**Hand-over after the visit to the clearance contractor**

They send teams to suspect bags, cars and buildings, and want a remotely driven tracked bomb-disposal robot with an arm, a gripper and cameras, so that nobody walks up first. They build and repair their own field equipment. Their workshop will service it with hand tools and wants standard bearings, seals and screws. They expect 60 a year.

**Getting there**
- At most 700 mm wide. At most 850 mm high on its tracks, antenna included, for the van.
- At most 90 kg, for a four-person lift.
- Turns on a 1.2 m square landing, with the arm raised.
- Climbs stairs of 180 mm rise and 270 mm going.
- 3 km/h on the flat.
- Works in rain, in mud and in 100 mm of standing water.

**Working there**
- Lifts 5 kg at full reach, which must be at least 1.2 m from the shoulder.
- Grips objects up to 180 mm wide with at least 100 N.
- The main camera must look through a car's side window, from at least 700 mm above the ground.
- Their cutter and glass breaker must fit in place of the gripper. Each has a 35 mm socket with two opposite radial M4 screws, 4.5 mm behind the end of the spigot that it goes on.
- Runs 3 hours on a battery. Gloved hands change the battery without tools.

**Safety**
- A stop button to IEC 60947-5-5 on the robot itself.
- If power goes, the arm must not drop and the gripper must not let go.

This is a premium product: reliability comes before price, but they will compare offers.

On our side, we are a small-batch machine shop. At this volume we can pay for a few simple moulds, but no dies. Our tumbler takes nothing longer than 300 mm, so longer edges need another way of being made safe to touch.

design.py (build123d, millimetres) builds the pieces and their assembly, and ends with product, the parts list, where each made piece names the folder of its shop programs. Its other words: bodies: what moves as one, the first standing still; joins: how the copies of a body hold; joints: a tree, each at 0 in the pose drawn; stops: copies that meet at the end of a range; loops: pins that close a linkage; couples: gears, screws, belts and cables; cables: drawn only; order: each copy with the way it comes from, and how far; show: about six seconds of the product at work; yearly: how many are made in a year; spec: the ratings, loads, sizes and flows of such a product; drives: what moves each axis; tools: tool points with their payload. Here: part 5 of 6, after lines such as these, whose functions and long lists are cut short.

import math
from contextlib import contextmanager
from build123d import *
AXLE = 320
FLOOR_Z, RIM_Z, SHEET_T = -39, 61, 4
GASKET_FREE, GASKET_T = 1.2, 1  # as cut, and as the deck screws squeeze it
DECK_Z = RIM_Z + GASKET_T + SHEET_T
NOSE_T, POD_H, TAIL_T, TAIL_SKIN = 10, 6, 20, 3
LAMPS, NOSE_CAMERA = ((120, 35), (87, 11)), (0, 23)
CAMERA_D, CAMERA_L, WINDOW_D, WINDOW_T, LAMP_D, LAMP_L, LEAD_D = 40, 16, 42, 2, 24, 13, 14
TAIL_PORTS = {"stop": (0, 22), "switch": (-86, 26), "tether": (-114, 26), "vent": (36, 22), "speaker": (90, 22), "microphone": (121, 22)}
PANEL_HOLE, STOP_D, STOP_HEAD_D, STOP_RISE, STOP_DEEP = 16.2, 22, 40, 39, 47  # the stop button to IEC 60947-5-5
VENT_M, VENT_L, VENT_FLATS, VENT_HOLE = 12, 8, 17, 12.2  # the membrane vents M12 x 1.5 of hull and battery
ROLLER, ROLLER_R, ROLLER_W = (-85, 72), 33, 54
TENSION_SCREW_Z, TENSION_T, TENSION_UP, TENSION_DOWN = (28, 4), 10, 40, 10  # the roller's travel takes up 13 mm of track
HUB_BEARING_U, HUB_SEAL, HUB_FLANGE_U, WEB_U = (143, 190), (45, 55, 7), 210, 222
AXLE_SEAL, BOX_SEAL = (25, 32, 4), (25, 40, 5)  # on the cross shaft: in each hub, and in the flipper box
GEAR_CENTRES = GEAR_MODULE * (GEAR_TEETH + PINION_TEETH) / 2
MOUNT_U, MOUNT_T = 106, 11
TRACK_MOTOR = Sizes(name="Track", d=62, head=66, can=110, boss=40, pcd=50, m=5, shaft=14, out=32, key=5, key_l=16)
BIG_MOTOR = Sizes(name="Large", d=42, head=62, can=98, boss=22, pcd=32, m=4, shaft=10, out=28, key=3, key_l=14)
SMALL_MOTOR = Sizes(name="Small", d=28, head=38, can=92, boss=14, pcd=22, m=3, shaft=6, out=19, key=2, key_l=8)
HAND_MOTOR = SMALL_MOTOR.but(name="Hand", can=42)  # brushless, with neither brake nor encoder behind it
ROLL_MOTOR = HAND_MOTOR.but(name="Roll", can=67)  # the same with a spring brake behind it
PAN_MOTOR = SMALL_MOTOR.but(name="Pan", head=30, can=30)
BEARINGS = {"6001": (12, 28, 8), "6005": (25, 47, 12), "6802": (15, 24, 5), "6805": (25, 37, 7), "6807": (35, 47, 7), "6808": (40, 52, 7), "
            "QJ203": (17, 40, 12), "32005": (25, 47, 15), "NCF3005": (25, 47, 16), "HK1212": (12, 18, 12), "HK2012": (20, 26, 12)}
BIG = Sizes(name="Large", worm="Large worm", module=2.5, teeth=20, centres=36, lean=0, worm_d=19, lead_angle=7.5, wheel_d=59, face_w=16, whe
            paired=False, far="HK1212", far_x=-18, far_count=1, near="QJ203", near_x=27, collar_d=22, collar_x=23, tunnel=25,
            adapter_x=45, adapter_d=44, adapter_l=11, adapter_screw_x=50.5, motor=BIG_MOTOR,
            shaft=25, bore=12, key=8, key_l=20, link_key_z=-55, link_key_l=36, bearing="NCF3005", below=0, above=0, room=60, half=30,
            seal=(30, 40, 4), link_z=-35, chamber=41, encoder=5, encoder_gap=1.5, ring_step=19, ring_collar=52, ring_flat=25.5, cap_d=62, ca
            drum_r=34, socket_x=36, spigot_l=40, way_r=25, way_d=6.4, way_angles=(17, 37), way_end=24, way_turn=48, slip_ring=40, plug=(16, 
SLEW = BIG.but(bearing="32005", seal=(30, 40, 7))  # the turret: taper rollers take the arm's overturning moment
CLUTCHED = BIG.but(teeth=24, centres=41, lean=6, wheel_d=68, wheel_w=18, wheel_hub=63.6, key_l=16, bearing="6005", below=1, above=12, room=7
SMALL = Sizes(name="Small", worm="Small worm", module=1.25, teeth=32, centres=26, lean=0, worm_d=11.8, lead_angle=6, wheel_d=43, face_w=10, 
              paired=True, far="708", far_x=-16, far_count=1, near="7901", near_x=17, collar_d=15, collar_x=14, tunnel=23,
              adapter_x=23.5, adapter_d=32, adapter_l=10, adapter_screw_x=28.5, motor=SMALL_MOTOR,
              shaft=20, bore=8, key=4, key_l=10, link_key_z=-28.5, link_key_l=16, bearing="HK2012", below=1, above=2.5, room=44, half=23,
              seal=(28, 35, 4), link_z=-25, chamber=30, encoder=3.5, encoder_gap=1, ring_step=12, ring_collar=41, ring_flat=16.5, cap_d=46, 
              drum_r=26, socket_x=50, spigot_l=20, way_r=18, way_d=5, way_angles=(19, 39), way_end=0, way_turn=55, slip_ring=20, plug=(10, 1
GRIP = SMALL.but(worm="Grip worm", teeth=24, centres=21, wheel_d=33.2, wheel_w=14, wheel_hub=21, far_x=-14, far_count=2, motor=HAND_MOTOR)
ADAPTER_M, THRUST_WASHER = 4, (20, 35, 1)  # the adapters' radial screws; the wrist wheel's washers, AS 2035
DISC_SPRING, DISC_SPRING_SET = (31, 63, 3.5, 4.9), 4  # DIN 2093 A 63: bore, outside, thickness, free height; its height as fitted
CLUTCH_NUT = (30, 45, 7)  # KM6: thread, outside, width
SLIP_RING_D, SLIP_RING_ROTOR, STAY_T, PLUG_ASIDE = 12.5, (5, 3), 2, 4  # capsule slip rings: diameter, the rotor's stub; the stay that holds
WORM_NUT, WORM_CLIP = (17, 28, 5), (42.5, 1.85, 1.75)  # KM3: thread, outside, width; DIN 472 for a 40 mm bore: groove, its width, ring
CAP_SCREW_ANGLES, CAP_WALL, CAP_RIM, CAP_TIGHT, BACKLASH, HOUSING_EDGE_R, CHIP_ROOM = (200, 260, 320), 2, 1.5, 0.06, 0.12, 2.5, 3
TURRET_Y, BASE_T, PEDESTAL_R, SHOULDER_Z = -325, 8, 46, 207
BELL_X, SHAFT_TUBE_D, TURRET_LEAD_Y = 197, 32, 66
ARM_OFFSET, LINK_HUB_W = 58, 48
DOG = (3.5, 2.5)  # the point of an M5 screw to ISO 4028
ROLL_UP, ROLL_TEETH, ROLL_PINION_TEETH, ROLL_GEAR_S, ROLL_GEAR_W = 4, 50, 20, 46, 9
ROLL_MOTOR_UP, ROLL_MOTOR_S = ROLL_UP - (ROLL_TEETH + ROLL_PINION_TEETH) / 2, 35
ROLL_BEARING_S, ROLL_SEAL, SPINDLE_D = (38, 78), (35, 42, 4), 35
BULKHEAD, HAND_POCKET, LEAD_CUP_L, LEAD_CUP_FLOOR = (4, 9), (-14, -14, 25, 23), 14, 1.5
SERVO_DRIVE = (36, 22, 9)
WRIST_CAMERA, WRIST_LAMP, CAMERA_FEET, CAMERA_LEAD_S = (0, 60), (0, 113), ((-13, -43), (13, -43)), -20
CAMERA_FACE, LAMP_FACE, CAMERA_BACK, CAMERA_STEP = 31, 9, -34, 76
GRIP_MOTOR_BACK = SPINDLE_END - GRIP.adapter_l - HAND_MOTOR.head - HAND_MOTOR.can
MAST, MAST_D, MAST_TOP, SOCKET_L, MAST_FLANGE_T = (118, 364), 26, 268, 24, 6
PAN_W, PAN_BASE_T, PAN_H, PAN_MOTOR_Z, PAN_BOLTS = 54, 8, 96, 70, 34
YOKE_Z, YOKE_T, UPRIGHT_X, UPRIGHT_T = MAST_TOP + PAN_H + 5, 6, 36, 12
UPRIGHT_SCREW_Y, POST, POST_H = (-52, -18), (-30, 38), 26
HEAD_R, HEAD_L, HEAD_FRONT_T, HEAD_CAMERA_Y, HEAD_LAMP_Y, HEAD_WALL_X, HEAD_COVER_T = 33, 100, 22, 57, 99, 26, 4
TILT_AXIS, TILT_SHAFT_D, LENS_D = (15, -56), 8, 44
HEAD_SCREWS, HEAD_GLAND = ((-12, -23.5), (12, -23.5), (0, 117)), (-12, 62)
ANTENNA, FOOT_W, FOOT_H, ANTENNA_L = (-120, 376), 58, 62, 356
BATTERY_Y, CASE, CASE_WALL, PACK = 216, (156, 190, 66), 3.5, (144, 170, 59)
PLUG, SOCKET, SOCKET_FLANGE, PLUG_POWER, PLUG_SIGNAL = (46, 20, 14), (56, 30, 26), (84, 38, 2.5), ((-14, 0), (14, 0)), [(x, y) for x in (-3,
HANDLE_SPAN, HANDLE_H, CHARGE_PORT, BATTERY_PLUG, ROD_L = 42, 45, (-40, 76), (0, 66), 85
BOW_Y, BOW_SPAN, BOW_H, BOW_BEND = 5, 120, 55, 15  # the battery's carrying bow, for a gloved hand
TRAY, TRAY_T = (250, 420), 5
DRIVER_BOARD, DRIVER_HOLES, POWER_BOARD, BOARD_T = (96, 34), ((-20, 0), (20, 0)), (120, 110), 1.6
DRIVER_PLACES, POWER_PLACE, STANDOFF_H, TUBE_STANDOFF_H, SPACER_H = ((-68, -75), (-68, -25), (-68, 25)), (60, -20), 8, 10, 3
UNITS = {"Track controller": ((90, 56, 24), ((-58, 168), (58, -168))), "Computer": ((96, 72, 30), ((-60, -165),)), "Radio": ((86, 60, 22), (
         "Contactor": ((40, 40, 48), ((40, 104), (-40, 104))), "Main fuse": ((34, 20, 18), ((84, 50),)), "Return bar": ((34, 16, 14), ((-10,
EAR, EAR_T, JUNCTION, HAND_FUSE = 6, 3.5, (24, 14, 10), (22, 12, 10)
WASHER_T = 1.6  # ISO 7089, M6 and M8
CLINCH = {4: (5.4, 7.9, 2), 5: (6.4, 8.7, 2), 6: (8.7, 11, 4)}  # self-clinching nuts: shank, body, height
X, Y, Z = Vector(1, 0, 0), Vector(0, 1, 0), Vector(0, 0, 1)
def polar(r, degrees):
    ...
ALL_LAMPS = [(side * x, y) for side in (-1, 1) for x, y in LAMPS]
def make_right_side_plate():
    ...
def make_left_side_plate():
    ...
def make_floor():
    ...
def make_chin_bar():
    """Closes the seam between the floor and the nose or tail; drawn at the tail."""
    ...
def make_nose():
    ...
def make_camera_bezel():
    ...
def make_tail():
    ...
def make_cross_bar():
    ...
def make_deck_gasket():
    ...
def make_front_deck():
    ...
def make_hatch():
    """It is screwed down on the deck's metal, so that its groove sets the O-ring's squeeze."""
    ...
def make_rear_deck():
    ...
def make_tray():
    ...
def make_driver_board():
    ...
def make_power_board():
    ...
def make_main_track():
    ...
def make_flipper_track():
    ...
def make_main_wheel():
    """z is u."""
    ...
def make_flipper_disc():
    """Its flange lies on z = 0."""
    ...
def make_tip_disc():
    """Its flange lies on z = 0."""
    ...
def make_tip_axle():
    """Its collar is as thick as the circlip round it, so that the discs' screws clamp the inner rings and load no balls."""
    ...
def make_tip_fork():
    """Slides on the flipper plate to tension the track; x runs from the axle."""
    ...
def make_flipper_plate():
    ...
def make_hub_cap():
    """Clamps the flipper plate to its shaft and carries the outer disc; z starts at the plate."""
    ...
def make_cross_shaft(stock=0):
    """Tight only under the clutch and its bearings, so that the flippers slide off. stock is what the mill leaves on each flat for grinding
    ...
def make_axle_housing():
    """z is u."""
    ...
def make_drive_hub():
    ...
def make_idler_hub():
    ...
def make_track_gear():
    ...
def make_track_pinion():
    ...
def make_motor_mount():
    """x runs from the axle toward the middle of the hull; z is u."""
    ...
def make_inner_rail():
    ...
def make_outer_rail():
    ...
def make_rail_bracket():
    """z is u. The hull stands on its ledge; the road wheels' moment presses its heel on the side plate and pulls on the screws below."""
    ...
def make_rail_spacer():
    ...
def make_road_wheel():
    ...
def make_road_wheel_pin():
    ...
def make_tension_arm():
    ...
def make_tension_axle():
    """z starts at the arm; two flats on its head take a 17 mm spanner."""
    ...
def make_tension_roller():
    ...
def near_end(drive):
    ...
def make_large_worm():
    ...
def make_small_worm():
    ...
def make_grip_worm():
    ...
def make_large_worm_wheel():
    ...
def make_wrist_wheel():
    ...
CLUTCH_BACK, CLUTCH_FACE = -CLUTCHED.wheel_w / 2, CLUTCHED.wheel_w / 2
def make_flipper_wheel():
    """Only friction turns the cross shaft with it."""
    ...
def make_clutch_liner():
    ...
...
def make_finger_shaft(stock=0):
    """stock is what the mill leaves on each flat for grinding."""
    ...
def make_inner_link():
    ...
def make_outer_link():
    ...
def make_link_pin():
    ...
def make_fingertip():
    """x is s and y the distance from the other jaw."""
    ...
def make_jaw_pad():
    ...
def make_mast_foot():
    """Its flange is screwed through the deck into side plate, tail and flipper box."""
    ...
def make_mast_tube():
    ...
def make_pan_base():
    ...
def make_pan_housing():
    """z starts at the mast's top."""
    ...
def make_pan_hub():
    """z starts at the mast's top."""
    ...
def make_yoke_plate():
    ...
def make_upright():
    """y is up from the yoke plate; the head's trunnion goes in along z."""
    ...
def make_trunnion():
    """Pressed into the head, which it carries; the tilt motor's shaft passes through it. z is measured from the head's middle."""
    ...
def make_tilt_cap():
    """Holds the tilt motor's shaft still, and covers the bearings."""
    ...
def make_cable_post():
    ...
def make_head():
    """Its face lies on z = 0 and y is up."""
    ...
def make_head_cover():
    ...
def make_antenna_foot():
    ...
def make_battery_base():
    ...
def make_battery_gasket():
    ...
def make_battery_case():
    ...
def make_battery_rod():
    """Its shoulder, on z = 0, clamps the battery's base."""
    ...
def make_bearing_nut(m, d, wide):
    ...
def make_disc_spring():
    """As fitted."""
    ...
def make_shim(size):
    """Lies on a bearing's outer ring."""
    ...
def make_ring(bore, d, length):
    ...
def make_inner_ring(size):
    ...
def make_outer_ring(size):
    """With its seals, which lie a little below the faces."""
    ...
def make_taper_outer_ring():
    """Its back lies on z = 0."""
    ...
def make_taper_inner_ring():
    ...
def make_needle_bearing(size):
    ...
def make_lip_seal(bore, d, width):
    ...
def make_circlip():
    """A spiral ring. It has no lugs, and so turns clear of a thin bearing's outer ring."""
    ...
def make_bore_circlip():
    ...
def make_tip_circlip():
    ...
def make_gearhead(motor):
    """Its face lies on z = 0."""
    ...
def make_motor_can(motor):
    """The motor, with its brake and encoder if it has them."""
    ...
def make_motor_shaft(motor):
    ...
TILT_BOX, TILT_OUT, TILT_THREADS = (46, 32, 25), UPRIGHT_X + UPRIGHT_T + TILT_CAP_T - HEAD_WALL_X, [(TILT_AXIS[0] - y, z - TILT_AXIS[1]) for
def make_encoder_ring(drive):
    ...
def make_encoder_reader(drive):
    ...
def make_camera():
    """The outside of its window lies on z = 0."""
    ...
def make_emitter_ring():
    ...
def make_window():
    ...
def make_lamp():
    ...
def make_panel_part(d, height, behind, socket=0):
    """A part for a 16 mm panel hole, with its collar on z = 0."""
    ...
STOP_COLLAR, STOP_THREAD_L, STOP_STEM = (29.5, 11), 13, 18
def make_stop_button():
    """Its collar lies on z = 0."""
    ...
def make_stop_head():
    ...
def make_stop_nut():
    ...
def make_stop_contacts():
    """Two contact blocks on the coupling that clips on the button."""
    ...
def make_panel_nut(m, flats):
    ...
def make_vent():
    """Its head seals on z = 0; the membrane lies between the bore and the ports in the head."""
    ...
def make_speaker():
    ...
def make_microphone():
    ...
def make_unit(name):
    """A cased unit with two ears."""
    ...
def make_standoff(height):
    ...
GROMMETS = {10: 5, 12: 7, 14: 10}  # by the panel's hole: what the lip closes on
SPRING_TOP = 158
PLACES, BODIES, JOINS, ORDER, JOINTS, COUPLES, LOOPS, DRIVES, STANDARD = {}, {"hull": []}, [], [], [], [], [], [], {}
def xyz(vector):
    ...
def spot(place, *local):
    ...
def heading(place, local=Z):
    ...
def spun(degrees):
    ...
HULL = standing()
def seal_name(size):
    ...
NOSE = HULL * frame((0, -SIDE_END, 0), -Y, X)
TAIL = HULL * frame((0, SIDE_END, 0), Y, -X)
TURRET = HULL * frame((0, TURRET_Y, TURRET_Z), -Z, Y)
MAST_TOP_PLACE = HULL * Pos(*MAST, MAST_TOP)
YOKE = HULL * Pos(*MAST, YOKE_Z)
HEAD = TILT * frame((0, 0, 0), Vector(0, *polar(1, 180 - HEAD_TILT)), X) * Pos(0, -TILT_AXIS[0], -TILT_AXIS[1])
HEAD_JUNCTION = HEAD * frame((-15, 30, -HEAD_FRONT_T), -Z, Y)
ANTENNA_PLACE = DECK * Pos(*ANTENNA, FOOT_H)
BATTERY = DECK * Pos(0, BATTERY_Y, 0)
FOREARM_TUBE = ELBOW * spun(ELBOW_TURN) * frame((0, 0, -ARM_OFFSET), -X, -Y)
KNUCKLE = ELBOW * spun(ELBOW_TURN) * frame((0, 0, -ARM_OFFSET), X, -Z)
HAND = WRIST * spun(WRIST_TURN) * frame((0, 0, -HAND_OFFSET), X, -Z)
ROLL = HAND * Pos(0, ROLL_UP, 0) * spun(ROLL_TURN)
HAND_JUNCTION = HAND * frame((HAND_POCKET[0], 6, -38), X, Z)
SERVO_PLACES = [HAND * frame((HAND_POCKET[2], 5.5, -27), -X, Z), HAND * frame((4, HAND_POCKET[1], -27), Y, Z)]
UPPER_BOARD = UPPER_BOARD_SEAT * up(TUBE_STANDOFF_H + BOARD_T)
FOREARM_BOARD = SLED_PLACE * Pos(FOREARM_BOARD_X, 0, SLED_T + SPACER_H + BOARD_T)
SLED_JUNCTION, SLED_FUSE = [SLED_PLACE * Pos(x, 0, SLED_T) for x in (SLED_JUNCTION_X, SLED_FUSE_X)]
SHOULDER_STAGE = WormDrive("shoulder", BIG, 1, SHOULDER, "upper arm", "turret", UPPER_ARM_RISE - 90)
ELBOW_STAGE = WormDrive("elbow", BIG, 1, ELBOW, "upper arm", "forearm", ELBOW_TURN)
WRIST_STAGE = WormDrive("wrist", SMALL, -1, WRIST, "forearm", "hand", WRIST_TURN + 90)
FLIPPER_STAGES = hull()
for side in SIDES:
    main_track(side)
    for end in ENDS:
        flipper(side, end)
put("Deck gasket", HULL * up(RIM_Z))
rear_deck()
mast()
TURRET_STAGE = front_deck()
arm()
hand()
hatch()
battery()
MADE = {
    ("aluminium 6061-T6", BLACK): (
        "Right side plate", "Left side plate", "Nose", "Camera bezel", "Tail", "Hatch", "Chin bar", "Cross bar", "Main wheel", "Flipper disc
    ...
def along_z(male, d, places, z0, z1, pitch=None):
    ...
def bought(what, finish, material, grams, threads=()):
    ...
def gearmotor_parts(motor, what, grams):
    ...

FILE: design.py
def bearing_parts(size):
    bore, d, wide = BEARINGS[size]
    if size in ("6001", "6005", "6802", "6805"):
        return {f"Bearing {size} {part} ring": {"bought": f"BEARING {size}"} for part in ("inner", "outer")}
    if size == SLEW.bearing:
        return {f"Bearing {size} {part} ring": bought(f"taper roller bearing {size}, {bore} x {d} x {wide}", "steel", "bearing steel 100Cr6", grams) for part, grams in (("inner", 74), ("outer", 36))}
    kind = {"6": "sealed ball", "7": "angular contact ball", "H": "drawn cup needle", "N": "full-complement cylindrical roller", "Q": "four-point contact ball"}[size[0]]
    what, grams = f"{kind} bearing {size}{' A (30 degrees)' * (size == GRIP.far)}, {bore} x {d} x {wide}", (d * d - bore * bore) * wide / 220
    if size.startswith("HK"):
        return {f"Needle bearing {size}": bought(what, "steel", "bearing steel", round(grams, 1))}
    return {f"Bearing {size} {part} ring": bought(what, "steel", "bearing steel", round(share * grams, 1)) for part, share in (("inner", 0.35), ("outer", 0.65))}


CENTRE = [(0, 0)]
PANEL_THREAD = along_z(True, 16, CENTRE, -0.5, -11, 1)
CAMERA_NAME, STOP_NAME = "camera module 12 V 3 W with infrared ring and window", "emergency stop button for a 22.3 mm hole, sealed, 40 mm head, twist release, two breaking contacts of 6 A"
ANTENNA_NAME, SPRING_NAME = "collinear antenna 2.4 GHz 8 dBi, N plug", "antenna spring mount with bellows, M16 stud, N socket"
TILT_NAME = "worm gear motor 24 V 10 rpm, 1 N m, 46 x 32, shaft 8 x 30, with multi-turn absolute encoder, SSI"
BOUGHT = {
    **gearmotor_parts(TRACK_MOTOR, "brushless planetary gear motor 62 mm, 24 V 400 W, 15 N m at 230 rpm, with spring brake and encoder", 2600),
    **gearmotor_parts(BIG_MOTOR, "planetary gear motor 42 mm, 24 V 150 W, 120:1, 15.3 N m at 57 rpm, with spring brake and encoder", 1100),
    **gearmotor_parts(SMALL_MOTOR, "planetary gear motor 28 mm, 24 V 48 W, 2.4 N m at 110 rpm, with spring brake and encoder", 380),
    **gearmotor_parts(HAND_MOTOR, "brushless planetary gear motor 28 mm, 24 V 34 W, 3.5 N m at 50 rpm, with Hall sensors and a socket in its back", 260),
    **gearmotor_parts(ROLL_MOTOR, "brushless planetary gear motor 28 mm, 24 V 34 W, 3.5 N m at 50 rpm, with Hall sensors and spring brake", 340),
    **gearmotor_parts(PAN_MOTOR, "planetary gear motor 28 mm, 24 V 6 W, 3 N m at 10 rpm, with multi-turn absolute encoder, SSI", 180),
    "Tilt motor": bought(TILT_NAME, "steel", "steel", 150, along_z(False, 3, TILT_THREADS, 0, -6)), "Tilt motor shaft": bought(TILT_NAME, "steel", "steel", 10),
    **{name: part for size in BEARINGS for name, part in bearing_parts(size).items()},
    **{f"{s.name} encoder {part}": bought(f"absolute magnetic ring encoder, {s.shaft} mm bore, 5 V, SSI", finish, material, s.shaft ** 2 / 90)
       for s in (BIG, SMALL) for part, finish, material in (("ring", "steel", "steel"), ("reader", "green plastic", "FR4"))},
    **{seal_name(s): bought("rotary shaft seal {} x {} x {}, type A, nbr".format(*s), "black rubber", "rubber NBR", s[0] * s[2] / 25) for s in (HUB_SEAL, AXLE_SEAL, BOX_SEAL, BIG.seal, SLEW.seal, SMALL.seal, ROLL_SEAL)},
    "Circlip": {**bought("spiral shaft retaining ring 40 x 1.7 without lugs (as Smalley DNS-40), for the DIN 471 groove 37.5 x 1.85", "blackened spring steel", "spring steel", 7), "flexible": True},
    "Shim ring": bought("ground spacer ring 25 x 29 x 1", "steel", "steel", 1.3),
    "Bore circlip": {**bought("bore circlip DIN 472 40 x 1.75, groove 42.5 x 1.85", "blackened spring steel", "spring steel", 5), "flexible": True},
    "Tip circlip": {**bought("bore circlip DIN 472 28 x 1.2, groove 29.4 x 1.3", "blackened spring steel", "spring steel", 1.8), "flexible": True},
    "Worm nut": bought("bearing lock nut KM3, M17 x 1", "steel", "steel", 13, along_z(False, WORM_NUT[0], CENTRE, 0, WORM_NUT[2])),
    "Clutch nut": bought("bearing lock nut KM6, M30 x 1.5", "steel", "steel", 43, along_z(False, CLUTCH_NUT[0], CENTRE, 0, CLUTCH_NUT[2])),
    "Disc spring": bought("disc spring DIN 2093 A 63, 63 x 31 x 3.5, free height 4.9", "blackened spring steel", "spring steel", 65),
    "Thrust washer": bought("hardened thrust washer AS 2035, 20 x 35 x 1", "steel", "bearing steel", 5),
    "Hatch seal": bought("O-ring 162 x 3, EPDM", "black rubber", "rubber EPDM", 4),
    **{name: bought(f"shim ring for the outer ring of a bearing {size}, 0.5 thick", "steel", "steel", BEARINGS[size][1] ** 2 / 1200)
       for name, size in (("Large worm shim", BIG.near), ("Small worm shim", SMALL.near), ("Turret shim", SLEW.bearing))},
    "Dog screw M5x12": bought("socket set screw with dog point, ISO 4028 M5 x 12", "blackened steel", "steel", 1.3, along_z(True, 5, CENTRE, 0, DOG[1] - 12)),
    "Large washer M5": bought("large washer ISO 7093 M5, 5.3 x 15 x 1.2", "blackened steel", "steel", 1.5),
    **{f"Washer M{m}": {"bought": f"ISO7089 M{m}", "finish": "blackened steel"} for m in (6, 8)}, **{f"Clinch nut M{m}": {"bought": f"CLINCH M{m}"} for m in CLINCH},
    "Cable bush": bought("rubber sealing bush 10 x 5 x 4", "black rubber", "rubber", 0.3),
    "Lock nut M6": {"bought": "ISO7040 M6", "finish": "blackened steel"}, "Dowel 5x12": {"bought": "ISO2338 5x12"},
    "Spring pin 4x22": bought("coiled spring pin ISO 8748 4 x 22", "steel", "spring steel", 1.6),
    "Flanged bush": bought("flanged plain bush 12 x 14 x 7", "bronze", "bronze", 4),
    **{name + part: bought(f"capsule slip ring 12.5 x {length}, {ways} ways of 2 A, with loose leads", "black plastic", "pa6", grams)
       for name, length, ways in (("Arm slip ring", BIG.slip_ring, 24), ("Slip ring", SMALL.slip_ring, 12)) for part, grams in (("", 0.4 * length), (" rotor", 0.5))},
    "Joint plug": bought("latching plug and socket, 2 ways of 20 A and 6 signal, 2 mm pitch", "black plastic", "pa6", 4),
    "Wrist plug": bought("latching plug and socket, 8 ways of 5 A, 2 mm pitch", "black plastic", "pa6", 2),
    "Arm socket": bought("socket block with an XT30 and a 6-way signal socket", "grey plastic", "pa6", 8),
    "Hand fuse": bought("low-profile blade fuse 5 A 32 V in its holder", "black plastic", "pa6", 4),
    "Servo drive": bought("miniature brushless servo drive 24 V 3 A with CAN, Hall inputs and brake output", "aluminium", "aluminium", 14),
    "Camera": bought(CAMERA_NAME, "black plastic", "abs", 30), "Emitter ring": bought(CAMERA_NAME, "chrome", "pc", 3), "Camera window": bought(CAMERA_NAME, "clear", "glass", 7),
    "Thermal camera": bought("thermal camera module 12 V 1.5 W, 25 mm lens", "black plastic", "aluminium", 60),
    "Lamp": bought("sealed LED spot lamp 24 mm, 12 V 3 W", "chrome", "aluminium", 12),
    "Stop button": bought(STOP_NAME, "black plastic", "pa6", 16, along_z(True, STOP_D, CENTRE, -0.5, -STOP_THREAD_L)), "Stop button head": bought(STOP_NAME, "red plastic", "pa6", 14),
    "Stop button nut": bought(STOP_NAME, "black plastic", "pa6", 2, along_z(False, STOP_D, CENTRE, 0, 6)), "Stop contacts": bought(STOP_NAME, "grey plastic", "pa6", 28),
    "Main switch": bought("latching push switch 16 mm, sealed, 36 V 3 A", "black plastic", "pa6", 12, PANEL_THREAD),
    "Tether socket": bought("M12 panel socket, 8 ways, A-coded", "nickel", "brass", 18, PANEL_THREAD),
    "Charge socket": bought("M12 panel socket, 2 ways of 12 A, T-coded", "nickel", "brass", 18, PANEL_THREAD),
    "Panel nut": bought("panel nut M16 x 1", "nickel", "brass", 3, along_z(False, 16, CENTRE, 0, 3, 1)),
    "Vent": bought("screw-in membrane vent M12 x 1.5 x 8 with its seal, IP68, 4 l/min at 70 mbar, bursts at 0.4 bar", "black plastic", "pa6", 2, along_z(True, VENT_M, CENTRE, -0.5, -VENT_L, 1.5)),
    "Vent nut": bought("panel nut M12 x 1.5", "nickel", "brass", 3, along_z(False, VENT_M, CENTRE, 0, 3, 1.5)),
    "Speaker": bought("waterproof speaker 40 mm, 8 ohm 1 W", "black plastic", "steel", 9), "Microphone": bought("electret microphone capsule 9.7 x 4.5", "aluminium", "aluminium", 1),
    "Track controller": bought("brushless motor controller 24 V 40 A with CAN and brake output", "aluminium", "aluminium", 220),
    "Computer": bought("embedded computer 12 V 15 W with CAN, four video inputs, audio and inertial sensor", "aluminium", "aluminium", 300),
    "Radio": bought("data and video radio 2.4 GHz, 12 V 8 W", "aluminium", "aluminium", 180),
    "Contactor": bought("sealed DC contactor 100 A with mirror contact, coil 24 V 2 W", "black plastic", "pa6", 190), "Main fuse": bought("MIDI fuse 60 A 32 V in its holder", "black plastic", "pa6", 30),
    "Return bar": bought("insulated bus bar 100 A with six terminals", "black plastic", "brass", 45),
    **{name: bought(f"male-female hexagon standoff M3 x {h} + 4, 5.5 across flats, brass", "brass", "brass", h / 5, along_z(True, 3, CENTRE, 0, -4) + along_z(False, 3, CENTRE, h, h - 6))
       for name, h in (("Tray standoff", STANDOFF_H), ("Tube standoff", TUBE_STANDOFF_H))},
    "Board spacer": bought("brass spacer 3.2 x 6 x 3", "brass", "brass", 0.5),
    "Junction block": bought("plug-in junction block, 24 ways of 3 A", "grey plastic", "pa6", 5),
    **{f"Grommet {d}": bought(f"sealing rubber grommet for a {d} mm hole in a 4 mm panel, bore {bore}", "black rubber", "rubber", 0.06 * d) for d, bore in GROMMETS.items()},
    "Spring mount": bought(SPRING_NAME, "black paint", "steel", 330, along_z(True, 16, CENTRE, 0, -14) + along_z(True, 16, CENTRE, SPRING_TOP, SPRING_TOP + 7, 1.058)),
    "Bellows": bought(SPRING_NAME, "black rubber", "rubber", 50),
    "Antenna plug": bought(ANTENNA_NAME, "nickel", "brass", 45, along_z(False, 16, CENTRE, 0, 8, 1.058)),
    "Antenna rod": bought(ANTENNA_NAME, "#aab0b8 plastic", "glass fibre", 110), "Antenna cap": bought(ANTENNA_NAME, "white plastic", "abs", 6),
    "Battery pack": bought("lithium-ion pack 7S6P, 25.2 V 30 Ah, with protection board, thermistor and blind-mate plug", "blue plastic", "lithium-ion cells", 3100),
    "Battery socket": bought("sealed blind-mate drawer socket 56 x 30 with funnel and floating contacts, 2 ways of 100 A (6 mm pins) and 4 signal", "black plastic", "pa6", 70),
    "Handle": bought("bow handle 8 mm, 42 mm centres, M4", "black paint", "aluminium", 14, along_z(False, 4, [(0, -HANDLE_SPAN / 2), (0, HANDLE_SPAN / 2)], 0, 10)),
    "Carrying bow": bought("bow handle 8 mm, 120 mm centres, 55 high, M4", "black paint", "aluminium", 29, along_z(False, 4, [(0, -BOW_SPAN / 2), (0, BOW_SPAN / 2)], 0, 10)),
    "Star knob": bought("star knob 25, M5 threaded bush, DIN 6336", "black plastic", "pa6", 6, along_z(False, 5, CENTRE, 0, 9)),
}
PIECES = {name: {"folder": name.lower().replace(" ", "_"), "material": material, "finish": finish} for (material, finish), names in MADE.items() for name in names}
PIECES["Tension axle"]["threads"] = along_z(True, 10, CENTRE, -2.5, 0.5 - TENSION_T)
PIECES["Tension arm"]["threads"] = along_z(False, 10, [(0, ROLLER[1])], 0, TENSION_T)
PIECES["Large worm"]["threads"] = along_z(True, WORM_NUT[0], CENTRE, near_end(BIG) + 1, BIG.adapter_x)
PIECES["Clutch hub"]["threads"] = along_z(True, CLUTCH_NUT[0], CENTRE, CLUTCH_FACE + DISC_SPRING_SET - 0.5, CLUTCH_FACE + CLUTCHED.above)
PIECES["Battery rod"]["threads"] = along_z(True, 5, CENTRE, -2, -11) + along_z(True, 5, CENTRE, ROD_L + 2, ROD_L + 8)


def run(body, place, *points):
    """Points of a cable in the axes of place: (x, y, z), and its direction there if that matters."""
    return [[body, spot(place, *p[:3]), heading(place, Vector(p[3]).normalized()) if len(p) > 3 else None] for p in points]


def cable(d, *runs, finish="black rubber"):
    points = [list(p) for part in runs for p in part]
    for before, point, after in zip(points[:1] + points, points, points[1:] + points[-1:]):
        point[2] = point[2] or xyz((Vector(after[1]) - Vector(before[1])).normalized())
    return {"d": d, "finish": finish, "through": points}


def backward(points):
    return [[body, at, way and [-v for v in way]] for body, at, way in points[::-1]]


def in_hull(*points):
    return run("hull", HULL, *points)


def rising(x, y, z):
    return in_hull((x, y, z, Z))


def unit_port(name, x=0, y=0, k=0):
    (_, _, height), places = UNITS[name]
    return rising(places[k][0] + x, places[k][1] + y, FLOOR_Z + TRAY_T + height)


def board_port(place, port):
    return rising(place[0] + port[0], place[1] + port[1], FLOOR_Z + TRAY_T + STANDOFF_H + BOARD_T)


def arch(d, start, end, z, finish="black rubber"):
    """A lead in the hull from one upright plug to another, over the height z."""
    middle = (Vector(start[0][1]) + Vector(end[0][1])) / 2
    return cable(d, start, [["hull", [middle.X, middle.Y, spot(HULL, 0, middle.Y, z)[2]], None]], backward(end), finish=finish)


def motor_back(stage, x=None, off=(0, 0)):
    s = stage.sizes
    return run(stage.case, stage.axis, (*off, (x or s.adapter_x) + s.adapter_l + s.motor.head + s.motor.can, Z))


def plug(body, board_top, port, way=None):
    """The wires of an XT30 plug leave it sideways, 17 above the board; those of a signal plug upward."""
    x, y = DRIVER_PORTS[port]
    if port in ("bus", "bus out", "a", "b"):
        return run(body, board_top, (x, 0.8 * y, 17, way or Vector(-math.copysign(1, x), 0, 0.3)))
    return run(body, board_top, (x, y, 5, Z), (x, 0.75 * y, 14))


def junction_port(body, place, x, y):
    return run(body, place, (x, y, JUNCTION[2], Z))


def hull_plug(k, port):
    return board_port(DRIVER_PLACES[k], DRIVER_PORTS[port])


def outlet(name):
    return board_port(POWER_PLACE, POWER_PORTS[name])


DRIVER_PORTS = {"bus": (-43, 7), "bus out": (-43, -7), "can": (-33.5, 12), "can out": (-33.5, -12), "a": (43, -7), "b": (43, 7), "encoder a": (-20.5, -12), "encoder b": (-20.5, 12)}
POWER_PORTS = {"rail": (-18, 47), "pack": (12, 49), "coils": (28, 49), "mirrors": (43, 50), "stop": (54, 32), "switch": (54, 16), "can": (55, -14), "can out": (55, -28),
               "computer": (-32, -49), "radio": (-14, -49), "lamps": (20, -49), "drivers 2": (-53, 30), "drivers 1": (-53, 14), "arm": (-53, -2)}
RED, SOCKET_BACK = "red rubber", BATTERY_Y + BATTERY_PLUG[1] - SOCKET[1] / 2
# The arm's harness is of single cores and thin screened leads in PTFE, without a common sheath, and lies still: only the slip rings turn.
# Plus and minus are 2.5 mm2 in the upper arm and 0.75 mm2 at the wrist; the bus is a twisted pair, the camera's lead has four cores and an encoder's six.
# Each has its diameter, its angle and radius in the housing's channels, and its place across the ring's flat
HARNESS = {"Large": {"plus": (2.4, 14, 23.7, 3.4), "minus": (2.4, 20, 23.7, 0.8), "can": (1.6, 17, 25.6, 5.6), "camera": (2.4, 34, 24.6, -1.8), "encoder": (2.2, 40, 24.6, -4.2)},
           "Small": {"plus": (1.5, 16.5, 17.2, -8), "minus": (1.5, 22, 17.2, -4.6), "can": (1.6, 19, 18.7, -6.3), "camera": (2.4, 35.5, 18, -2.4), "encoder": (2.2, 43, 17.8, 0.2)}}
# The loose leads of an arm slip ring's brushes, 0.7 each, drawn as three bundles: diameter and place in the shaft
RING_LEADS = {"bus": (3.4, (1.6, 0)), "can": (1.4, (-1.4, 1.6)), "camera": (1.7, (-1.4, -1.6))}
CORE_FINISH = {"plus": RED}


def core_d(stage, core):
    return HARNESS[stage.sizes.name][core][0]


def channel(stage, core):
    """Along the motor, through the housing's channel, and up past the ring's flat into the cap."""
    s, (d, angle, r, v) = stage.sizes, HARNESS[stage.sizes.name][core]
    (y, z), motor_end, face = way_point(s, stage.side, angle, r), s.adapter_x + s.adapter_l + s.motor.head + s.motor.can, shaft_top(s) + 0.5
    along_motor = run(stage.case, stage.place, (motor_end, *way_point(s, stage.side, angle, s.motor.d / 2 + 0.4 + max(r - s.way_r, 0) * 2), -X), (motor_end - 30, y, z, -X), (s.socket_x + 4, y, z, -X))
    if s is SMALL:
        return along_motor + run(stage.case, stage.place, (0.3 * angle + 7, y, z, -X)) + run(stage.case, stage.stay, (s.ring_flat + 1.8, v, -2.5, Z))
    return along_motor + run(stage.case, stage.place, (33, y, z)) + run(stage.case, stage.stay, (33, 0.8 * v - 2, 0.3 * z + 15.2 - face), (s.ring_flat + 1.6, v, -3, Z))


def to_the_plug(stage, core):
    s, v = stage.sizes, HARNESS[stage.sizes.name][core][3]
    (along, across, high), roof = s.plug, s.cap_top - CAP_WALL - shaft_top(s) - 0.5
    end = (along / 2, PLUG_ASIDE + across / 2 + 0.8 * v + 2.5 * (s is SMALL), STAY_T + high / 2, -X)
    return channel(stage, core) + run(stage.case, stage.stay, (s.ring_flat - 5, (v + end[1]) / 2 - 1, roof - 3), end)


def reader_lead(stage):
    """From a joint's absolute encoder back through the channel."""
    s = stage.sizes
    u, v = polar(s.chamber / 2 - 1.5, -48 if s is BIG else -52)
    over = ((u + s.ring_flat + 1.8) / 2, (v + HARNESS[s.name]["encoder"][3]) / 2, 5.5)
    return run(stage.case, stage.stay, (u, v, -0.5, Z), over) + backward(channel(stage, "encoder"))


def rotor_leads(stage):
    """They fan out flat, two deep at shoulder and elbow and one deep at the wrist, on their way round to the plug."""
    s = stage.sizes
    (along, across, high), stub = s.plug, SLIP_RING_ROTOR[1] - 0.5
    middle = PLUG_ASIDE + across / 2
    return cable(1.4 if s is BIG else 0.7, run(stage.case, stage.stay, (0, 0, stub, Z), (-5, 0, high + 0.8, -X), (-along / 2 - middle / 2, middle / 2, high, Y), (-along / 2, middle, STAY_T + high / 2, X)))


def out_of_the_shaft(stage, lead):
    """From the back of an arm slip ring, down its shaft and out through the slot."""
    x, y = RING_LEADS[lead][1]
    return run(stage.output, stage.shaft_place, (x, y, shaft_top(BIG) - BIG.slip_ring, -Z), (x, y, 11 - ARM_OFFSET, -Z), (-12, y, -x - ARM_OFFSET, -X))


def down_the_turret(lead, port):
    x, y = RING_LEADS[lead][1]
    return (out_of_the_shaft(SHOULDER_STAGE, lead) + run("turret", HULL, (x, TURRET_Y - y, SHOULDER_Z - 40, -Z))
            + in_hull((x, TURRET_Y - y, DECK_Z + 4, -Z), (x, TURRET_Y + 26, 46 + y), (20 + 2 * x, -220, 48 + y), (50 + port, -120, 30)) + backward(unit_port("Arm socket", port)))


def into_the_forearm(lead):
    x, y = RING_LEADS[lead][1]
    return out_of_the_shaft(ELBOW_STAGE, lead) + run("forearm", KNUCKLE, (x, y, -26, -Z)) + run("forearm", FOREARM_TUBE, (-4 - y, x, 70, Z))


def in_hand(*points):
    return run("hand", HAND, *points)


def servo_port(k, x, y=0):
    return run("hand", SERVO_PLACES[k], (x, y, SERVO_DRIVE[2], Z))


# Rails: the pack gives 25.2 V through the main fuse of 60 A, and all returns meet on the return bar (cores of 10 mm2). Two contactors in series switch the motor rail: for the two track
# controllers (20 A each, 4 mm2), and for the power board (6 mm2), which fuses three outlets: 20 A for driver board 1, 15 A for boards 2 and 3, and 20 A for the arm, whose drivers share a limit of 18 A.
# A large motor takes 6 A, 9 at its peak (5 and 7.5 at the flippers), the wrist's 2 A and 3, and each of the hand's two 1.4 A and 2.1, behind their fuse of 5 A.
# The unswitched rail (5 A) passes the main switch to three 12 V converters of 2 A, for the computer, for radio and cameras, and for the lamps of nose, head and wrist, which are switched and dimmed apart.
# Each of the stop button's two contacts lies in series with one contactor's coil: without the motor rail every spring brake closes. The power board's controller has a switch in each coil's return.
# It reports button, mirror contacts and rail on the CAN bus, drops the rail on a stop by radio or tether or when the computer falls silent, and closes it again only on a reset, after the precharge.
# Drivers: track controllers 1 and 2, right and left track; driver board 1, front flippers and turret; 2, rear flippers; 3, pan and tilt; 4 in the upper arm, shoulder and elbow; 5 in the forearm, wrist;
# two servo drives in the hand, roll and grip. Each brushed motor has a power lead, and a signal lead for its brake and encoder; where a joint has an absolute ring encoder, its lead ends in the same plug.
# Slip rings: at shoulder and elbow 9 ways each for plus and minus, 2 for the bus and 4 for the wrist's camera and lamp; at the wrist 3, 3, 2 and 4; in the roll 6 for the gripper's phases and 5 for its sensors.
# The CAN bus runs from unit to unit, and is terminated at track controller 1 and at the gripper's drive.
# Cameras, speaker, microphone and tether end at the computer, which passes the radio's rail on to the cameras; the antenna ends at the radio.
# A cable with a sheath holds its own return, and its cores are drawn as one
CABLES = [
    # Supply
    cable(6.5, in_hull((PLUG_POWER[1][0], SOCKET_BACK, 46, -Y), (14, 200, 38), (72, 130, 36), (92, 72, 24)), backward(unit_port("Main fuse", 9)), finish=RED),
    cable(6.5, in_hull((PLUG_POWER[0][0], SOCKET_BACK, 46, -Y), (-12, 200, 38), (0, 104, 20)), backward(unit_port("Return bar", 12))),
    arch(6.5, unit_port("Main fuse", -9), unit_port("Contactor", 10, 6), 38, RED), arch(6.5, unit_port("Contactor", -10, 6), unit_port("Contactor", 10, 6, 1), 40, RED),
    arch(5, unit_port("Contactor", -10, -4, 1), outlet("rail"), 36, RED), arch(5, unit_port("Return bar", 5), outlet("rail"), 10),
    arch(2.5, unit_port("Main fuse", -3, -6), outlet("pack"), -4, RED), arch(2.5, unit_port("Return bar", 14, -6), outlet("pack"), 2),
    *[cable(2.5, unit_port("Contactor", x, -15, k), in_hull((20 - 22 * k + x, 66, 34 - 4 * k)), backward(outlet(port))) for k in (0, 1) for x, port in ((0, "coils"), (6, "mirrors"))],
    arch(4.5, unit_port("Contactor", -10, 10, 1), unit_port("Track controller", 0, -4), 34, RED),
    cable(4.5, unit_port("Contactor", -14, 3, 1), in_hull((-50, 86, 32), (0, -20, 42)), backward(unit_port("Track controller", -20, 12, 1)), finish=RED),
    cable(4.5, unit_port("Return bar", -13), in_hull((-66, 76, 12), (-72, 128, 16)), backward(unit_port("Track controller", -10, -12))), arch(4.5, unit_port("Return bar", -4), unit_port("Track controller", -30, 12, 1), 24),
    *[arch(4.5, outlet(f"drivers {k + 1}"), hull_plug(k, "bus"), 20 - 6 * k) for k in (0, 1)], arch(4, hull_plug(1, "bus out"), hull_plug(2, "bus"), 8), arch(4.5, outlet("arm"), unit_port("Arm socket", -7, 3), 12),
    arch(3, outlet("computer"), unit_port("Computer", 30, 20), 30), arch(3, outlet("radio"), unit_port("Radio", -30, -20), 30), arch(2, outlet("radio"), unit_port("Computer", 10, 20), 36),
    # Motors and encoders in the hull
    *[cable(d, run("hull", HULL * spun(turned), (-30, 180 + y, -10, Z), (0, 192 + y, 18), (44, 208 + y, 8), (84, 208 + y, z + 4, X), (108 - y, 230, z, Y), (TRACK_MOTOR.head + TRACK_MOTOR.can - MOUNT_U, AXLE - GEAR_CENTRES - 18, z, -X)))
      for turned in (0, 180) for d, y, z in ((8, 0, -14), (4, 8, -6))],
    *[cable(d, motor_back(FLIPPER_STAGES[-1], off=(0, y)), in_hull(over), backward(hull_plug(0, port))) for d, y, over, port in ((4, 0, (-70, -74, 16), "a"), (2.5, 6, (-98, -84, 8), "encoder a"))],
    *[cable(d, motor_back(FLIPPER_STAGES[1], off=(0, y)), in_hull((84, 70 + y, 30), (10, 56 + y, 48), (-24 - 8 * y, 4, 26)), backward(hull_plug(1, port))) for d, y, port in ((4, 0, "b"), (2.5, 6, "encoder b"))],

    cable(GROMMETS[12], motor_back(TURRET_STAGE, BELL_X), in_hull((-BIG.centres, TURRET_LEAD_Y, DECK_Z + 10, -Z), (-BIG.centres, TURRET_LEAD_Y, RIM_Z - 2, -Z), (-36, 40, 34), (-28, -40, 30)), backward(hull_plug(0, "b"))),
    *[cable(2.2, run("hull", stage.place, (0, 18, shaft_top(CLUTCHED), Z), (10, 32, 48), (50, 44, 48)), in_hull((end * 40, end * 200, 50), *[(4, 100, 30)] * (end > 0)), backward(hull_plug(end > 0, "encoder b" if end > 0 else "encoder a")))
      for end, stage in FLIPPER_STAGES.items()],
    cable(2.2, run("hull", TURRET, (15, -9, shaft_top(SLEW), Z), (13, -7, 43), (40, 0, 56)), in_hull((-30, -180, 50)), backward(hull_plug(0, "encoder b"))),
    *[arch(2.5, hull_plug(k, port), hull_plug(k, "encoder " + port), -2) for k, port in ((0, "b"), (2, "a"), (2, "b"))],  # the signal tails of the sheathed cables of turret, pan and tilt
    # CAN bus, video and the panels
    arch(3, unit_port("Computer", 40, 10), unit_port("Radio", -20, -20), 38),
    arch(2, unit_port("Computer", 40, 28), outlet("can out"), 22), arch(2, outlet("can"), hull_plug(0, "can out"), 26),
    *[arch(2, hull_plug(k, "can"), hull_plug(k + 1, "can out"), -6) for k in (0, 1)], arch(2, hull_plug(2, "can"), unit_port("Arm socket", 4, 3), 32),
    arch(2, unit_port("Computer", 40, -10), unit_port("Track controller", -36, 0, 1), 19), arch(2, unit_port("Track controller", -36, 8, 1), unit_port("Track controller", 40), 33),
    cable(3, run("hull", NOSE, (*NOSE_CAMERA, 3, -Z), (0, 26, -30)), in_hull((-12, -270, 42)), backward(unit_port("Computer", 20, -26))),
    *[cable(2, run("hull", NOSE, (x, y, 3, -Z), (0.9 * x, y + 3, -14), (0.45 * x, 44, -21)), in_hull((0.2 * x, -270, 48), (0.1 * x + 60, -120, 40)), backward(outlet("lamps"))) for x, y in ALL_LAMPS],
    *[cable(2.5, run("hull", TAIL, (*TAIL_PORTS[port], TAIL_T - behind, -Z), *bend), in_hull((x, 306, 46), (x, 250, 46), (x / 8, 130, 40), (x / 8, 70, 36)), backward(end))
      for port, behind, bend, x, end in (("stop", STOP_DEEP, [], 50, outlet("stop")), ("switch", 26, [(-72, 36, -18)], 56, outlet("switch")), ("tether", 19, [(-96, 44, -16), (-68, 46, -24)], 62, unit_port("Computer", 0, 28)),
                                         ("speaker", 7.5, [(78, 36, -20)], -50, unit_port("Computer", -10, 28)), ("microphone", 6.5, [(100, 42, -18)], -56, unit_port("Computer", -20, 28)))],
    cable(GROMMETS[10], run("hull", ANTENNA_PLACE, (0, 0, SPRING_TOP, -Z), (0, 0, -FOOT_H - 6, -Z)), in_hull((-96, 345, 42), (-60, 250, 48), (10, 215, 26)), backward(unit_port("Radio", 0, 20))),
    cable(2.5, run("hull", BATTERY, (*CHARGE_PORT, SHEET_T + GASKET_T + CASE[2] - 19, -Z), (*CHARGE_PORT, SHEET_T + PACK[2] - 22, -Z))),
    # Mast: the pan motor's lead, and the head's cable with its two loops
    *[cable(d, hull_plug(2, port), in_hull((-12, 60, 22 - y), (8, 130, 28 - y), (64 + y, 250, 40), (62 + y, 346, 40 - y), (MAST[0] - 32, MAST[1] + y + 7, 36)),
            run("hull", HULL * Pos(*MAST), (0, y, RIM_Z - 3, Z), (0, y, MAST_TOP - 10, Z)), rest)
      for d, port, y, rest in ((4, "a", 2.6, run("hull", MAST_TOP_PLACE, (0, 2.6, PAN_MOTOR_Z - PAN_MOTOR.head - PAN_MOTOR.can, Z))),
                               (GROMMETS[10], "b", -2.2, run("hull", MAST_TOP_PLACE, (-1, -6, 3), (0, -17, 10), (7, -17, 23), (PAN_W / 2 - 3, -10, 31, X), (74, -34, 28), (100, -70, 56), (70, -70, 88), (-10, -44, 88), (-50, -10, 96))
                                + run("pan", YOKE, (POST[0] - 6, POST[1] - 22, YOKE_T + POST_H - 10), (*POST, YOKE_T + POST_H - 8, Y), (POST[0] + 2, POST[1] + 28, 50))
                                + run("head", HEAD, (*HEAD_GLAND, -HEAD_L - 14, Z), (*HEAD_GLAND, -HEAD_L + 6, Z)) + backward(junction_port("head", HEAD_JUNCTION, 0, -3))))],
    arch(2.5, hull_plug(2, "b"), unit_port("Computer", 20, 8), 42), arch(2, hull_plug(2, "b"), outlet("lamps"), 18),  # the head cable's tails for its cameras and lamp
    *[cable(3, junction_port("head", HEAD_JUNCTION, *way), run("head", HEAD, *points))
      for way, points in (((9, 4), ((-8, 48, -40), (0, HEAD_CAMERA_Y, -HEAD_FRONT_T - 4, Z), (0, HEAD_CAMERA_Y, -1 - WINDOW_T - CAMERA_L, Z))),
                          ((9, -3), ((-12, 70, -48), (0, HEAD_LAMP_Y, -HEAD_FRONT_T - 2, Z), (0, HEAD_LAMP_Y, -1 - LAMP_L, Z))),
                          ((-9, 4), ((-7, 9, -40), (0, 0, -HEAD_FRONT_T - 2, Z), (0, 0, 3 - HEAD_FRONT_T, Z))),
                          ((4, 4), ((-8, 60, -56), (-2, 90, -58), (13.5, TILT_AXIS[0] + 62.5, TILT_AXIS[1], -Y))))],
    # Arm: from its socket to the shoulder, where the loose leads take the turret's turn over their whole length
    *[cable(RING_LEADS[lead][0], down_the_turret(lead, port)) for lead, port in (("bus", -7), ("can", 3), ("camera", 8))],
    arch(2.4, unit_port("Arm socket", 9, 3), unit_port("Computer", 0, 8), 34), arch(2, unit_port("Arm socket", 10, -3), outlet("lamps"), -8),  # the wrist's camera and lamp
    *[rotor_leads(stage) for stage in (SHOULDER_STAGE, ELBOW_STAGE, WRIST_STAGE)],
    # Upper arm
    *[cable(core_d(stage, core), plug("upper arm", UPPER_BOARD, port, way), run("upper arm", UPPER_BOARD, *over), to_the_plug(stage, core), finish=CORE_FINISH.get(core, "black rubber"))
      for stage, core, port, way, over in ((SHOULDER_STAGE, "plus", "bus", Z / 2 - Y, [(-40, -14, 17)]), (SHOULDER_STAGE, "minus", "bus", Z / 3 - Y, [(-40, -14, 14)]), (SHOULDER_STAGE, "can", "can", None, [(-34, -8, 22)]),
                                           (ELBOW_STAGE, "plus", "bus out", None, [(0, -12, 26)]), (ELBOW_STAGE, "minus", "bus out", None, [(0, -10, 28)]), (ELBOW_STAGE, "can", "can out", None, [(0, -14, 24)]))],
    cable(core_d(ELBOW_STAGE, "camera"), backward(to_the_plug(SHOULDER_STAGE, "camera")), run("upper arm", UPPER_BOARD, (-30, -14, 18), (10, -12, 31)), to_the_plug(ELBOW_STAGE, "camera")),
    *[cable(d, motor_back(stage, off=(side * 15, y)), run("upper arm", UPPER_BOARD, *over), backward(plug("upper arm", UPPER_BOARD, port, Z if port == "b" else None)))
      for stage, side, d, y, over, port in ((SHOULDER_STAGE, -1, 4, 0, [(-20, 0, 31), (16, -3, 26)], "a"), (SHOULDER_STAGE, -1, 2.5, 5, [(-30, -4, 28)], "encoder a"),
                                            (ELBOW_STAGE, 1, 4, 2, [], "b"), (ELBOW_STAGE, 1, 2.5, 5, [(20, 5, 29), (-8, 6, 22)], "encoder b"))],
    *[cable(core_d(stage, "encoder"), reader_lead(stage), run("upper arm", UPPER_BOARD, over), backward(plug("upper arm", UPPER_BOARD, port)))
      for stage, over, port in ((SHOULDER_STAGE, (-36, -15, 17), "encoder a"), (ELBOW_STAGE, (14, 0, 28), "encoder b"))],
    # Forearm. The leads to the wrist are long enough to be plugged with the tube off, and lie folded behind its motor
    *[cable(RING_LEADS[lead][0], into_the_forearm(lead), backward(plug("forearm", FOREARM_BOARD, lead, -X))) for lead in ("bus", "can")],
    cable(RING_LEADS["camera"][0], into_the_forearm("camera"), run("forearm", FOREARM_BOARD, (-40, 0, 22, X), (40, 0, 23, X)), backward(junction_port("forearm", SLED_JUNCTION, -6, 0))),
    cable(1.5, plug("forearm", FOREARM_BOARD, "bus out"), run("forearm", FOREARM_BOARD, (0, -5, 22), (70, -5, 20)), backward(junction_port("forearm", SLED_FUSE, -6, 0)), finish=RED),
    *[cable(core_d(WRIST_STAGE, core), start, run("forearm", FOREARM_BOARD, *over), to_the_plug(WRIST_STAGE, core), finish=CORE_FINISH.get(core, "black rubber"))
      for core, start, over in (("plus", junction_port("forearm", SLED_FUSE, 6, 0), [(120, -8, 14)]), ("minus", plug("forearm", FOREARM_BOARD, "bus out"), [(0, -7, 21), (120, -10, 16)]),
                                ("can", plug("forearm", FOREARM_BOARD, "can out"), [(0, -9, 20), (120, -11, 13)]), ("camera", junction_port("forearm", SLED_JUNCTION, 6, 0), [(96, -4, 19)]))],
    *[cable(d, motor_back(WRIST_STAGE, off=(0, y)), run("forearm", FOREARM_BOARD, (110, y, 20), (x, y, 22)), backward(plug("forearm", FOREARM_BOARD, port, X))) for d, x, y, port in ((3, 70, 3, "a"), (2.5, -4, 6, "encoder a"))],
    cable(core_d(WRIST_STAGE, "encoder"), reader_lead(WRIST_STAGE), run("forearm", FOREARM_BOARD, (90, -1, 23), (-4, -2, 23)), backward(plug("forearm", FOREARM_BOARD, "encoder a"))),
    # Hand
    cable(2.8, run("hand", WRIST_STAGE.shaft_place, (0, 0, shaft_top(SMALL) - SMALL.slip_ring, -Z)), in_hand((-21, 0, 1.5, X), (-10.5, -1, -6), (-2, 0, -20), (3, 3, -28)), backward(junction_port("hand", HAND_JUNCTION, 0, 0))),
    *[cable(core_d(WRIST_STAGE, core), junction_port("hand", HAND_JUNCTION, -6 + aside, 4 - 8 * k), in_hand((x, y, s + aside)), backward(servo_port(k, -10 + aside)), finish=CORE_FINISH.get(core, "black rubber"))
      for k, (x, y, s) in enumerate(((6, 4, -41), (4, 4, -41))) for core, aside in (("plus", -2), ("minus", 0), ("can", 2))],
    cable(2.4, servo_port(1, -14, 4), in_hand((1, -1, -48), (0, -13.5, -58, -Z), (0, -13.5, -68, -Z), (0, -24, -76.5), (0, ROLL_MOTOR_UP, ROLL_MOTOR_S - ROLL_MOTOR.head - ROLL_MOTOR.can, Z))),
    cable(2.8, servo_port(0, 2), in_hand((0, ROLL_UP, BULKHEAD[1] - SMALL.slip_ring, Z))),
    cable(0.7, run("spindle", ROLL, (0, 0, BULKHEAD[1] + SLIP_RING_ROTOR[1], Z), (3, 0, 14.5, X), (7, 0, GRIP_MOTOR_BACK, Z))),  # the rotor's leads, fanned out to the motor's socket
    *[cable(2.4, junction_port("hand", HAND_JUNCTION, *way), in_hand(*points))
      for way, points in (((9, 4), ((1.6, 24, CAMERA_LEAD_S, Y), (1.6, 44, CAMERA_LEAD_S, Y), (*WRIST_CAMERA, CAMERA_FACE - WINDOW_T - CAMERA_L, Z))),
                          ((6, 4), ((-1.6, 24, CAMERA_LEAD_S, Y), (-1.6, 102, CAMERA_LEAD_S, Y), (*WRIST_LAMP, LAMP_FACE - LAMP_L, Z))))],
]


def copies(name, piece):
    return [place * piece for place in PLACES[name]]


if __name__ == "__main__":
    assembly = Compound(children=[
        *copies("Floor", make_floor()),  # Floor
        *copies("Tray", make_tray()),  # Tray
        *copies("Power board", make_power_board()),  # Power board
        *copies("Driver board", make_driver_board()),  # Driver board
        *copies("Flipper box", make_flipper_box()),  # Flipper box
        *copies("Cross shaft", make_cross_shaft()),  # Cross shaft
        *copies("Flipper wheel", make_flipper_wheel()),  # Flipper wheel
        *copies("Clutch liner", make_clutch_liner()),  # Clutch liner
        *copies("Clutch hub", make_clutch_hub()),  # Clutch hub
        *copies("Large worm wheel", make_large_worm_wheel()),  # Large worm wheel
        *copies("Large worm", make_large_worm()),  # Large worm
        *copies("Large motor adapter", make_large_motor_adapter()),  # Large motor adapter
        *copies("Bearing ring", make_bearing_ring()),  # Bearing ring
        *copies("Right side plate", make_right_side_plate()),  # Right side plate
        *copies("Axle housing", make_axle_housing()),  # Axle housing
        *copies("Idler hub", make_idler_hub()),  # Idler hub
        *copies("Drive hub", make_drive_hub()),  # Drive hub
        *copies("Track gear", make_track_gear()),  # Track gear
        *copies("Motor mount", make_motor_mount()),  # Motor mount
        *copies("Track pinion", make_track_pinion()),  # Track pinion
        *copies("Left side plate", make_left_side_plate()),  # Left side plate
        *copies("Cross bar", make_cross_bar()),  # Cross bar
        *copies("Chin bar", make_chin_bar()),  # Chin bar
        *copies("Nose", make_nose()),  # Nose
        *copies("Camera bezel", make_camera_bezel()),  # Camera bezel
        *copies("Tail", make_tail()),  # Tail
        *copies("Hatch", make_hatch()),  # Hatch
        *copies("Main wheel", make_main_wheel()),  # Main wheel
        *copies("Inner rail", make_inner_rail()),  # Inner rail
        *copies("Rail bracket", make_rail_bracket()),  # Rail bracket
        *copies("Road wheel pin", make_road_wheel_pin()),  # Road wheel pin
        *copies("Road wheel", make_road_wheel()),  # Road wheel
        *copies("Rail spacer", make_rail_spacer()),  # Rail spacer
        *copies("Outer rail", make_outer_rail()),  # Outer rail
        *copies("Tension arm", make_tension_arm()),  # Tension arm
        *copies("Tension roller", make_tension_roller()),  # Tension roller
        *copies("Tension axle", make_tension_axle()),  # Tension axle
        *copies("Main track", make_main_track()),  # Main track
        *copies("Flipper disc", make_flipper_disc()),  # Flipper disc
        *copies("Flipper plate", make_flipper_plate()),  # Flipper plate
        *copies("Tip fork", make_tip_fork()),  # Tip fork
        *copies("Tip axle", make_tip_axle()),  # Tip axle
        *copies("Tip disc", make_tip_disc()),  # Tip disc
        *copies("Hub cap", make_hub_cap()),  # Hub cap
        *copies("Flipper track", make_flipper_track()),  # Flipper track
        *copies("Deck gasket", make_deck_gasket()),  # Deck gasket
        *copies("Front deck", make_front_deck()),  # Front deck
        *copies("Turret base", make_turret_base()),  # Turret base
        *copies("Turret housing", make_turret_housing()),  # Turret housing
        *copies("Turret cover", make_turret_cover()),  # Turret cover
        *copies("Turret column", make_turret_column()),  # Turret column
        *copies("Turret ring", make_turret_ring()),  # Turret ring
        *copies("Turret sleeve", make_turret_sleeve()),  # Turret sleeve
        *copies("Joint shaft", make_joint_shaft()),  # Joint shaft
        *copies("Seal sleeve", make_seal_sleeve()),  # Seal sleeve
        *copies("Turret shaft", make_turret_shaft()),  # Turret shaft
        *copies("Shaft tube", make_shaft_tube()),  # Shaft tube
        *copies("Arm rest", make_arm_rest()),  # Arm rest
        *copies("Base clamp", make_base_clamp()),  # Base clamp
        *copies("Rear deck", make_rear_deck()),  # Rear deck
        *copies("Antenna foot", make_antenna_foot()),  # Antenna foot
        *copies("Mast foot", make_mast_foot()),  # Mast foot
        *copies("Mast tube", make_mast_tube()),  # Mast tube
        *copies("Pan housing", make_pan_housing()),  # Pan housing
        *copies("Pan hub", make_pan_hub()),  # Pan hub
        *copies("Pan base", make_pan_base()),  # Pan base
        *copies("Yoke plate", make_yoke_plate()),  # Yoke plate
        *copies("Upright", make_upright()),  # Upright
        *copies("Trunnion", make_trunnion()),  # Trunnion
        *copies("Tilt cap", make_tilt_cap()),  # Tilt cap
        *copies("Cable post", make_cable_post()),  # Cable post
        *copies("Head", make_head()),  # Head
        *copies("Head cover", make_head_cover()),  # Head cover
        *copies("Neck", make_neck()),  # Neck
        *copies("Upper tube", make_upper_tube()),  # Upper tube
        *copies("Lower tube", make_lower_tube()),  # Lower tube
        *copies("Shoulder housing", make_shoulder_housing()),  # Shoulder housing
        *copies("Joint ring", make_joint_ring()),  # Joint ring
        *copies("Joint stay", make_joint_stay()),  # Joint stay
        *copies("Joint cap", make_joint_cap()),  # Joint cap
        *copies("Elbow housing", make_elbow_housing()),  # Elbow housing
        *copies("End disc", make_end_disc()),  # End disc
        *copies("Forearm tube", make_forearm_tube()),  # Forearm tube
        *copies("Knuckle", make_knuckle()),  # Knuckle
        *copies("Board sled", make_board_sled()),  # Board sled
        *copies("Wrist housing", make_wrist_housing()),  # Wrist housing
        *copies("Wrist shaft", make_wrist_shaft()),  # Wrist shaft
        *copies("Wrist wheel", make_wrist_wheel()),  # Wrist wheel
        *copies("Small worm", make_small_worm()),  # Small worm
        *copies("Small motor adapter", make_small_motor_adapter()),  # Small motor adapter
        *copies("Wrist stay", make_wrist_stay()),  # Wrist stay
        *copies("Wrist cap", make_wrist_cap()),  # Wrist cap
        *copies("Wrist ring", make_wrist_ring()),  # Wrist ring
        *copies("Hand body", make_hand_body()),  # Hand body
        *copies("Roll pinion", make_roll_pinion()),  # Roll pinion
        *copies("Spindle", make_spindle()),  # Spindle
        *copies("Lead cup", make_lead_cup()),  # Lead cup
        *copies("Roll case", make_roll_case()),  # Roll case
        *copies("Hand cover", make_hand_cover()),  # Hand cover
        *copies("Wrist camera case", make_wrist_camera_case()),  # Wrist camera case
        *copies("Wrist bezel", make_wrist_bezel()),  # Wrist bezel
        *copies("Palm", make_palm()),  # Palm
        *copies("Grip worm", make_grip_worm()),  # Grip worm
        *copies("Palm lid", make_palm_lid()),  # Palm lid
        *copies("Finger wheel", make_finger_wheel()),  # Finger wheel
        *copies("Finger shaft", make_finger_shaft()),  # Finger shaft
        *copies("Fingertip", make_fingertip()),  # Fingertip
        *copies("Jaw pad", make_jaw_pad()),  # Jaw pad
        *copies("Link pin", make_link_pin()),  # Link pin
        *copies("Inner link", make_inner_link()),  # Inner link
        *copies("Outer link", make_outer_link()),  # Outer link
        *copies("Battery base", make_battery_base()),  # Battery base
        *copies("Battery gasket", make_battery_gasket()),  # Battery gasket
        *copies("Battery case", make_battery_case()),  # Battery case
        *copies("Battery rod", make_battery_rod()),  # Battery rod
        *copies("Track controller", make_unit("Track controller")),  # Track controller
        *copies("Computer", make_unit("Computer")),  # Computer
        *copies("Radio", make_unit("Radio")),  # Radio
        *copies("Contactor", make_unit("Contactor")),  # Contactor
        *copies("Main fuse", make_unit("Main fuse")),  # Main fuse
        *copies("Return bar", make_unit("Return bar")),  # Return bar
        *copies("Arm socket", make_unit("Arm socket")),  # Arm socket
        *copies("Tray standoff", make_standoff(STANDOFF_H)),  # Tray standoff
        *copies("Large worm shim", make_shim(BIG.near)),  # Large worm shim
        *copies("Turret shim", make_shim(SLEW.bearing)),  # Turret shim
        *copies("Needle bearing HK1212", make_needle_bearing("HK1212")),  # Needle bearing HK1212
        *copies("Needle bearing HK2012", make_needle_bearing("HK2012")),  # Needle bearing HK2012
        *copies("Thrust washer", make_ring(THRUST_WASHER[0] + 0.1, *THRUST_WASHER[1:])),  # Thrust washer
        *copies("Bore circlip", make_bore_circlip()),  # Bore circlip
        *copies("Tip circlip", make_tip_circlip()),  # Tip circlip
        *copies("Worm nut", make_bearing_nut(*WORM_NUT)),  # Worm nut
        *copies("Clutch nut", make_bearing_nut(*CLUTCH_NUT)),  # Clutch nut
        *copies("Disc spring", make_disc_spring()),  # Disc spring
        *copies("Bearing 32005 inner ring", make_taper_inner_ring()),  # Bearing 32005 inner ring
        *copies("Bearing 32005 outer ring", make_taper_outer_ring()),  # Bearing 32005 outer ring
        *copies("Bearing 6005 inner ring", make_inner_ring("6005")),  # Bearing 6005 inner ring
        *copies("Bearing 6005 outer ring", make_outer_ring("6005")),  # Bearing 6005 outer ring
        *copies("Bearing QJ203 inner ring", make_inner_ring("QJ203")),  # Bearing QJ203 inner ring
        *copies("Bearing QJ203 outer ring", make_outer_ring("QJ203")),  # Bearing QJ203 outer ring
        *copies("Large gearhead", make_gearhead(BIG_MOTOR)),  # Large gearhead
        *copies("Large motor shaft", make_motor_shaft(BIG_MOTOR)),  # Large motor shaft
        *copies("Large motor", make_motor_can(BIG_MOTOR)),  # Large motor
        *copies("Large encoder ring", make_encoder_ring(BIG)),  # Large encoder ring
        *copies("Large encoder reader", make_encoder_reader(BIG)),  # Large encoder reader
        *copies("Bearing 6808 inner ring", make_inner_ring("6808")),  # Bearing 6808 inner ring
        *copies("Bearing 6808 outer ring", make_outer_ring("6808")),  # Bearing 6808 outer ring
        *copies("Lip seal 45x55x7", make_lip_seal(45, 55, 7)),  # Lip seal 45x55x7
        *copies("Circlip", make_circlip()),  # Circlip
        *copies("Track gearhead", make_gearhead(TRACK_MOTOR)),  # Track gearhead
        *copies("Track motor shaft", make_motor_shaft(TRACK_MOTOR)),  # Track motor shaft
        *copies("Track motor", make_motor_can(TRACK_MOTOR)),  # Track motor
        *copies("Lamp", make_lamp()),  # Lamp
        *copies("Camera", make_camera()),  # Camera
        *copies("Emitter ring", make_emitter_ring()),  # Emitter ring
        *copies("Camera window", make_window()),  # Camera window
        *copies("Stop button", make_stop_button()),  # Stop button
        *copies("Stop button head", make_stop_head()),  # Stop button head
        *copies("Stop button nut", make_stop_nut()),  # Stop button nut
        *copies("Stop contacts", make_stop_contacts()),  # Stop contacts
        *copies("Panel nut", make_panel_nut(16, 19)),  # Panel nut
        *copies("Vent", make_vent()),  # Vent
        *copies("Vent nut", make_panel_nut(VENT_M, VENT_FLATS)),  # Vent nut
        *copies("Main switch", make_panel_part(18, 3, 26)),  # Main switch
        *copies("Tether socket", make_panel_part(20, 4, 19, 12)),  # Tether socket
        *copies("Speaker", make_speaker()),  # Speaker
        *copies("Microphone", make_microphone()),  # Microphone
        *copies("Washer M6", make_ring(6.4, 12, WASHER_T)),  # Washer M6
        *copies("Bearing 6805 inner ring", make_inner_ring("6805")),  # Bearing 6805 inner ring
        *copies("Bearing 6805 outer ring", make_outer_ring("6805")),  # Bearing 6805 outer ring
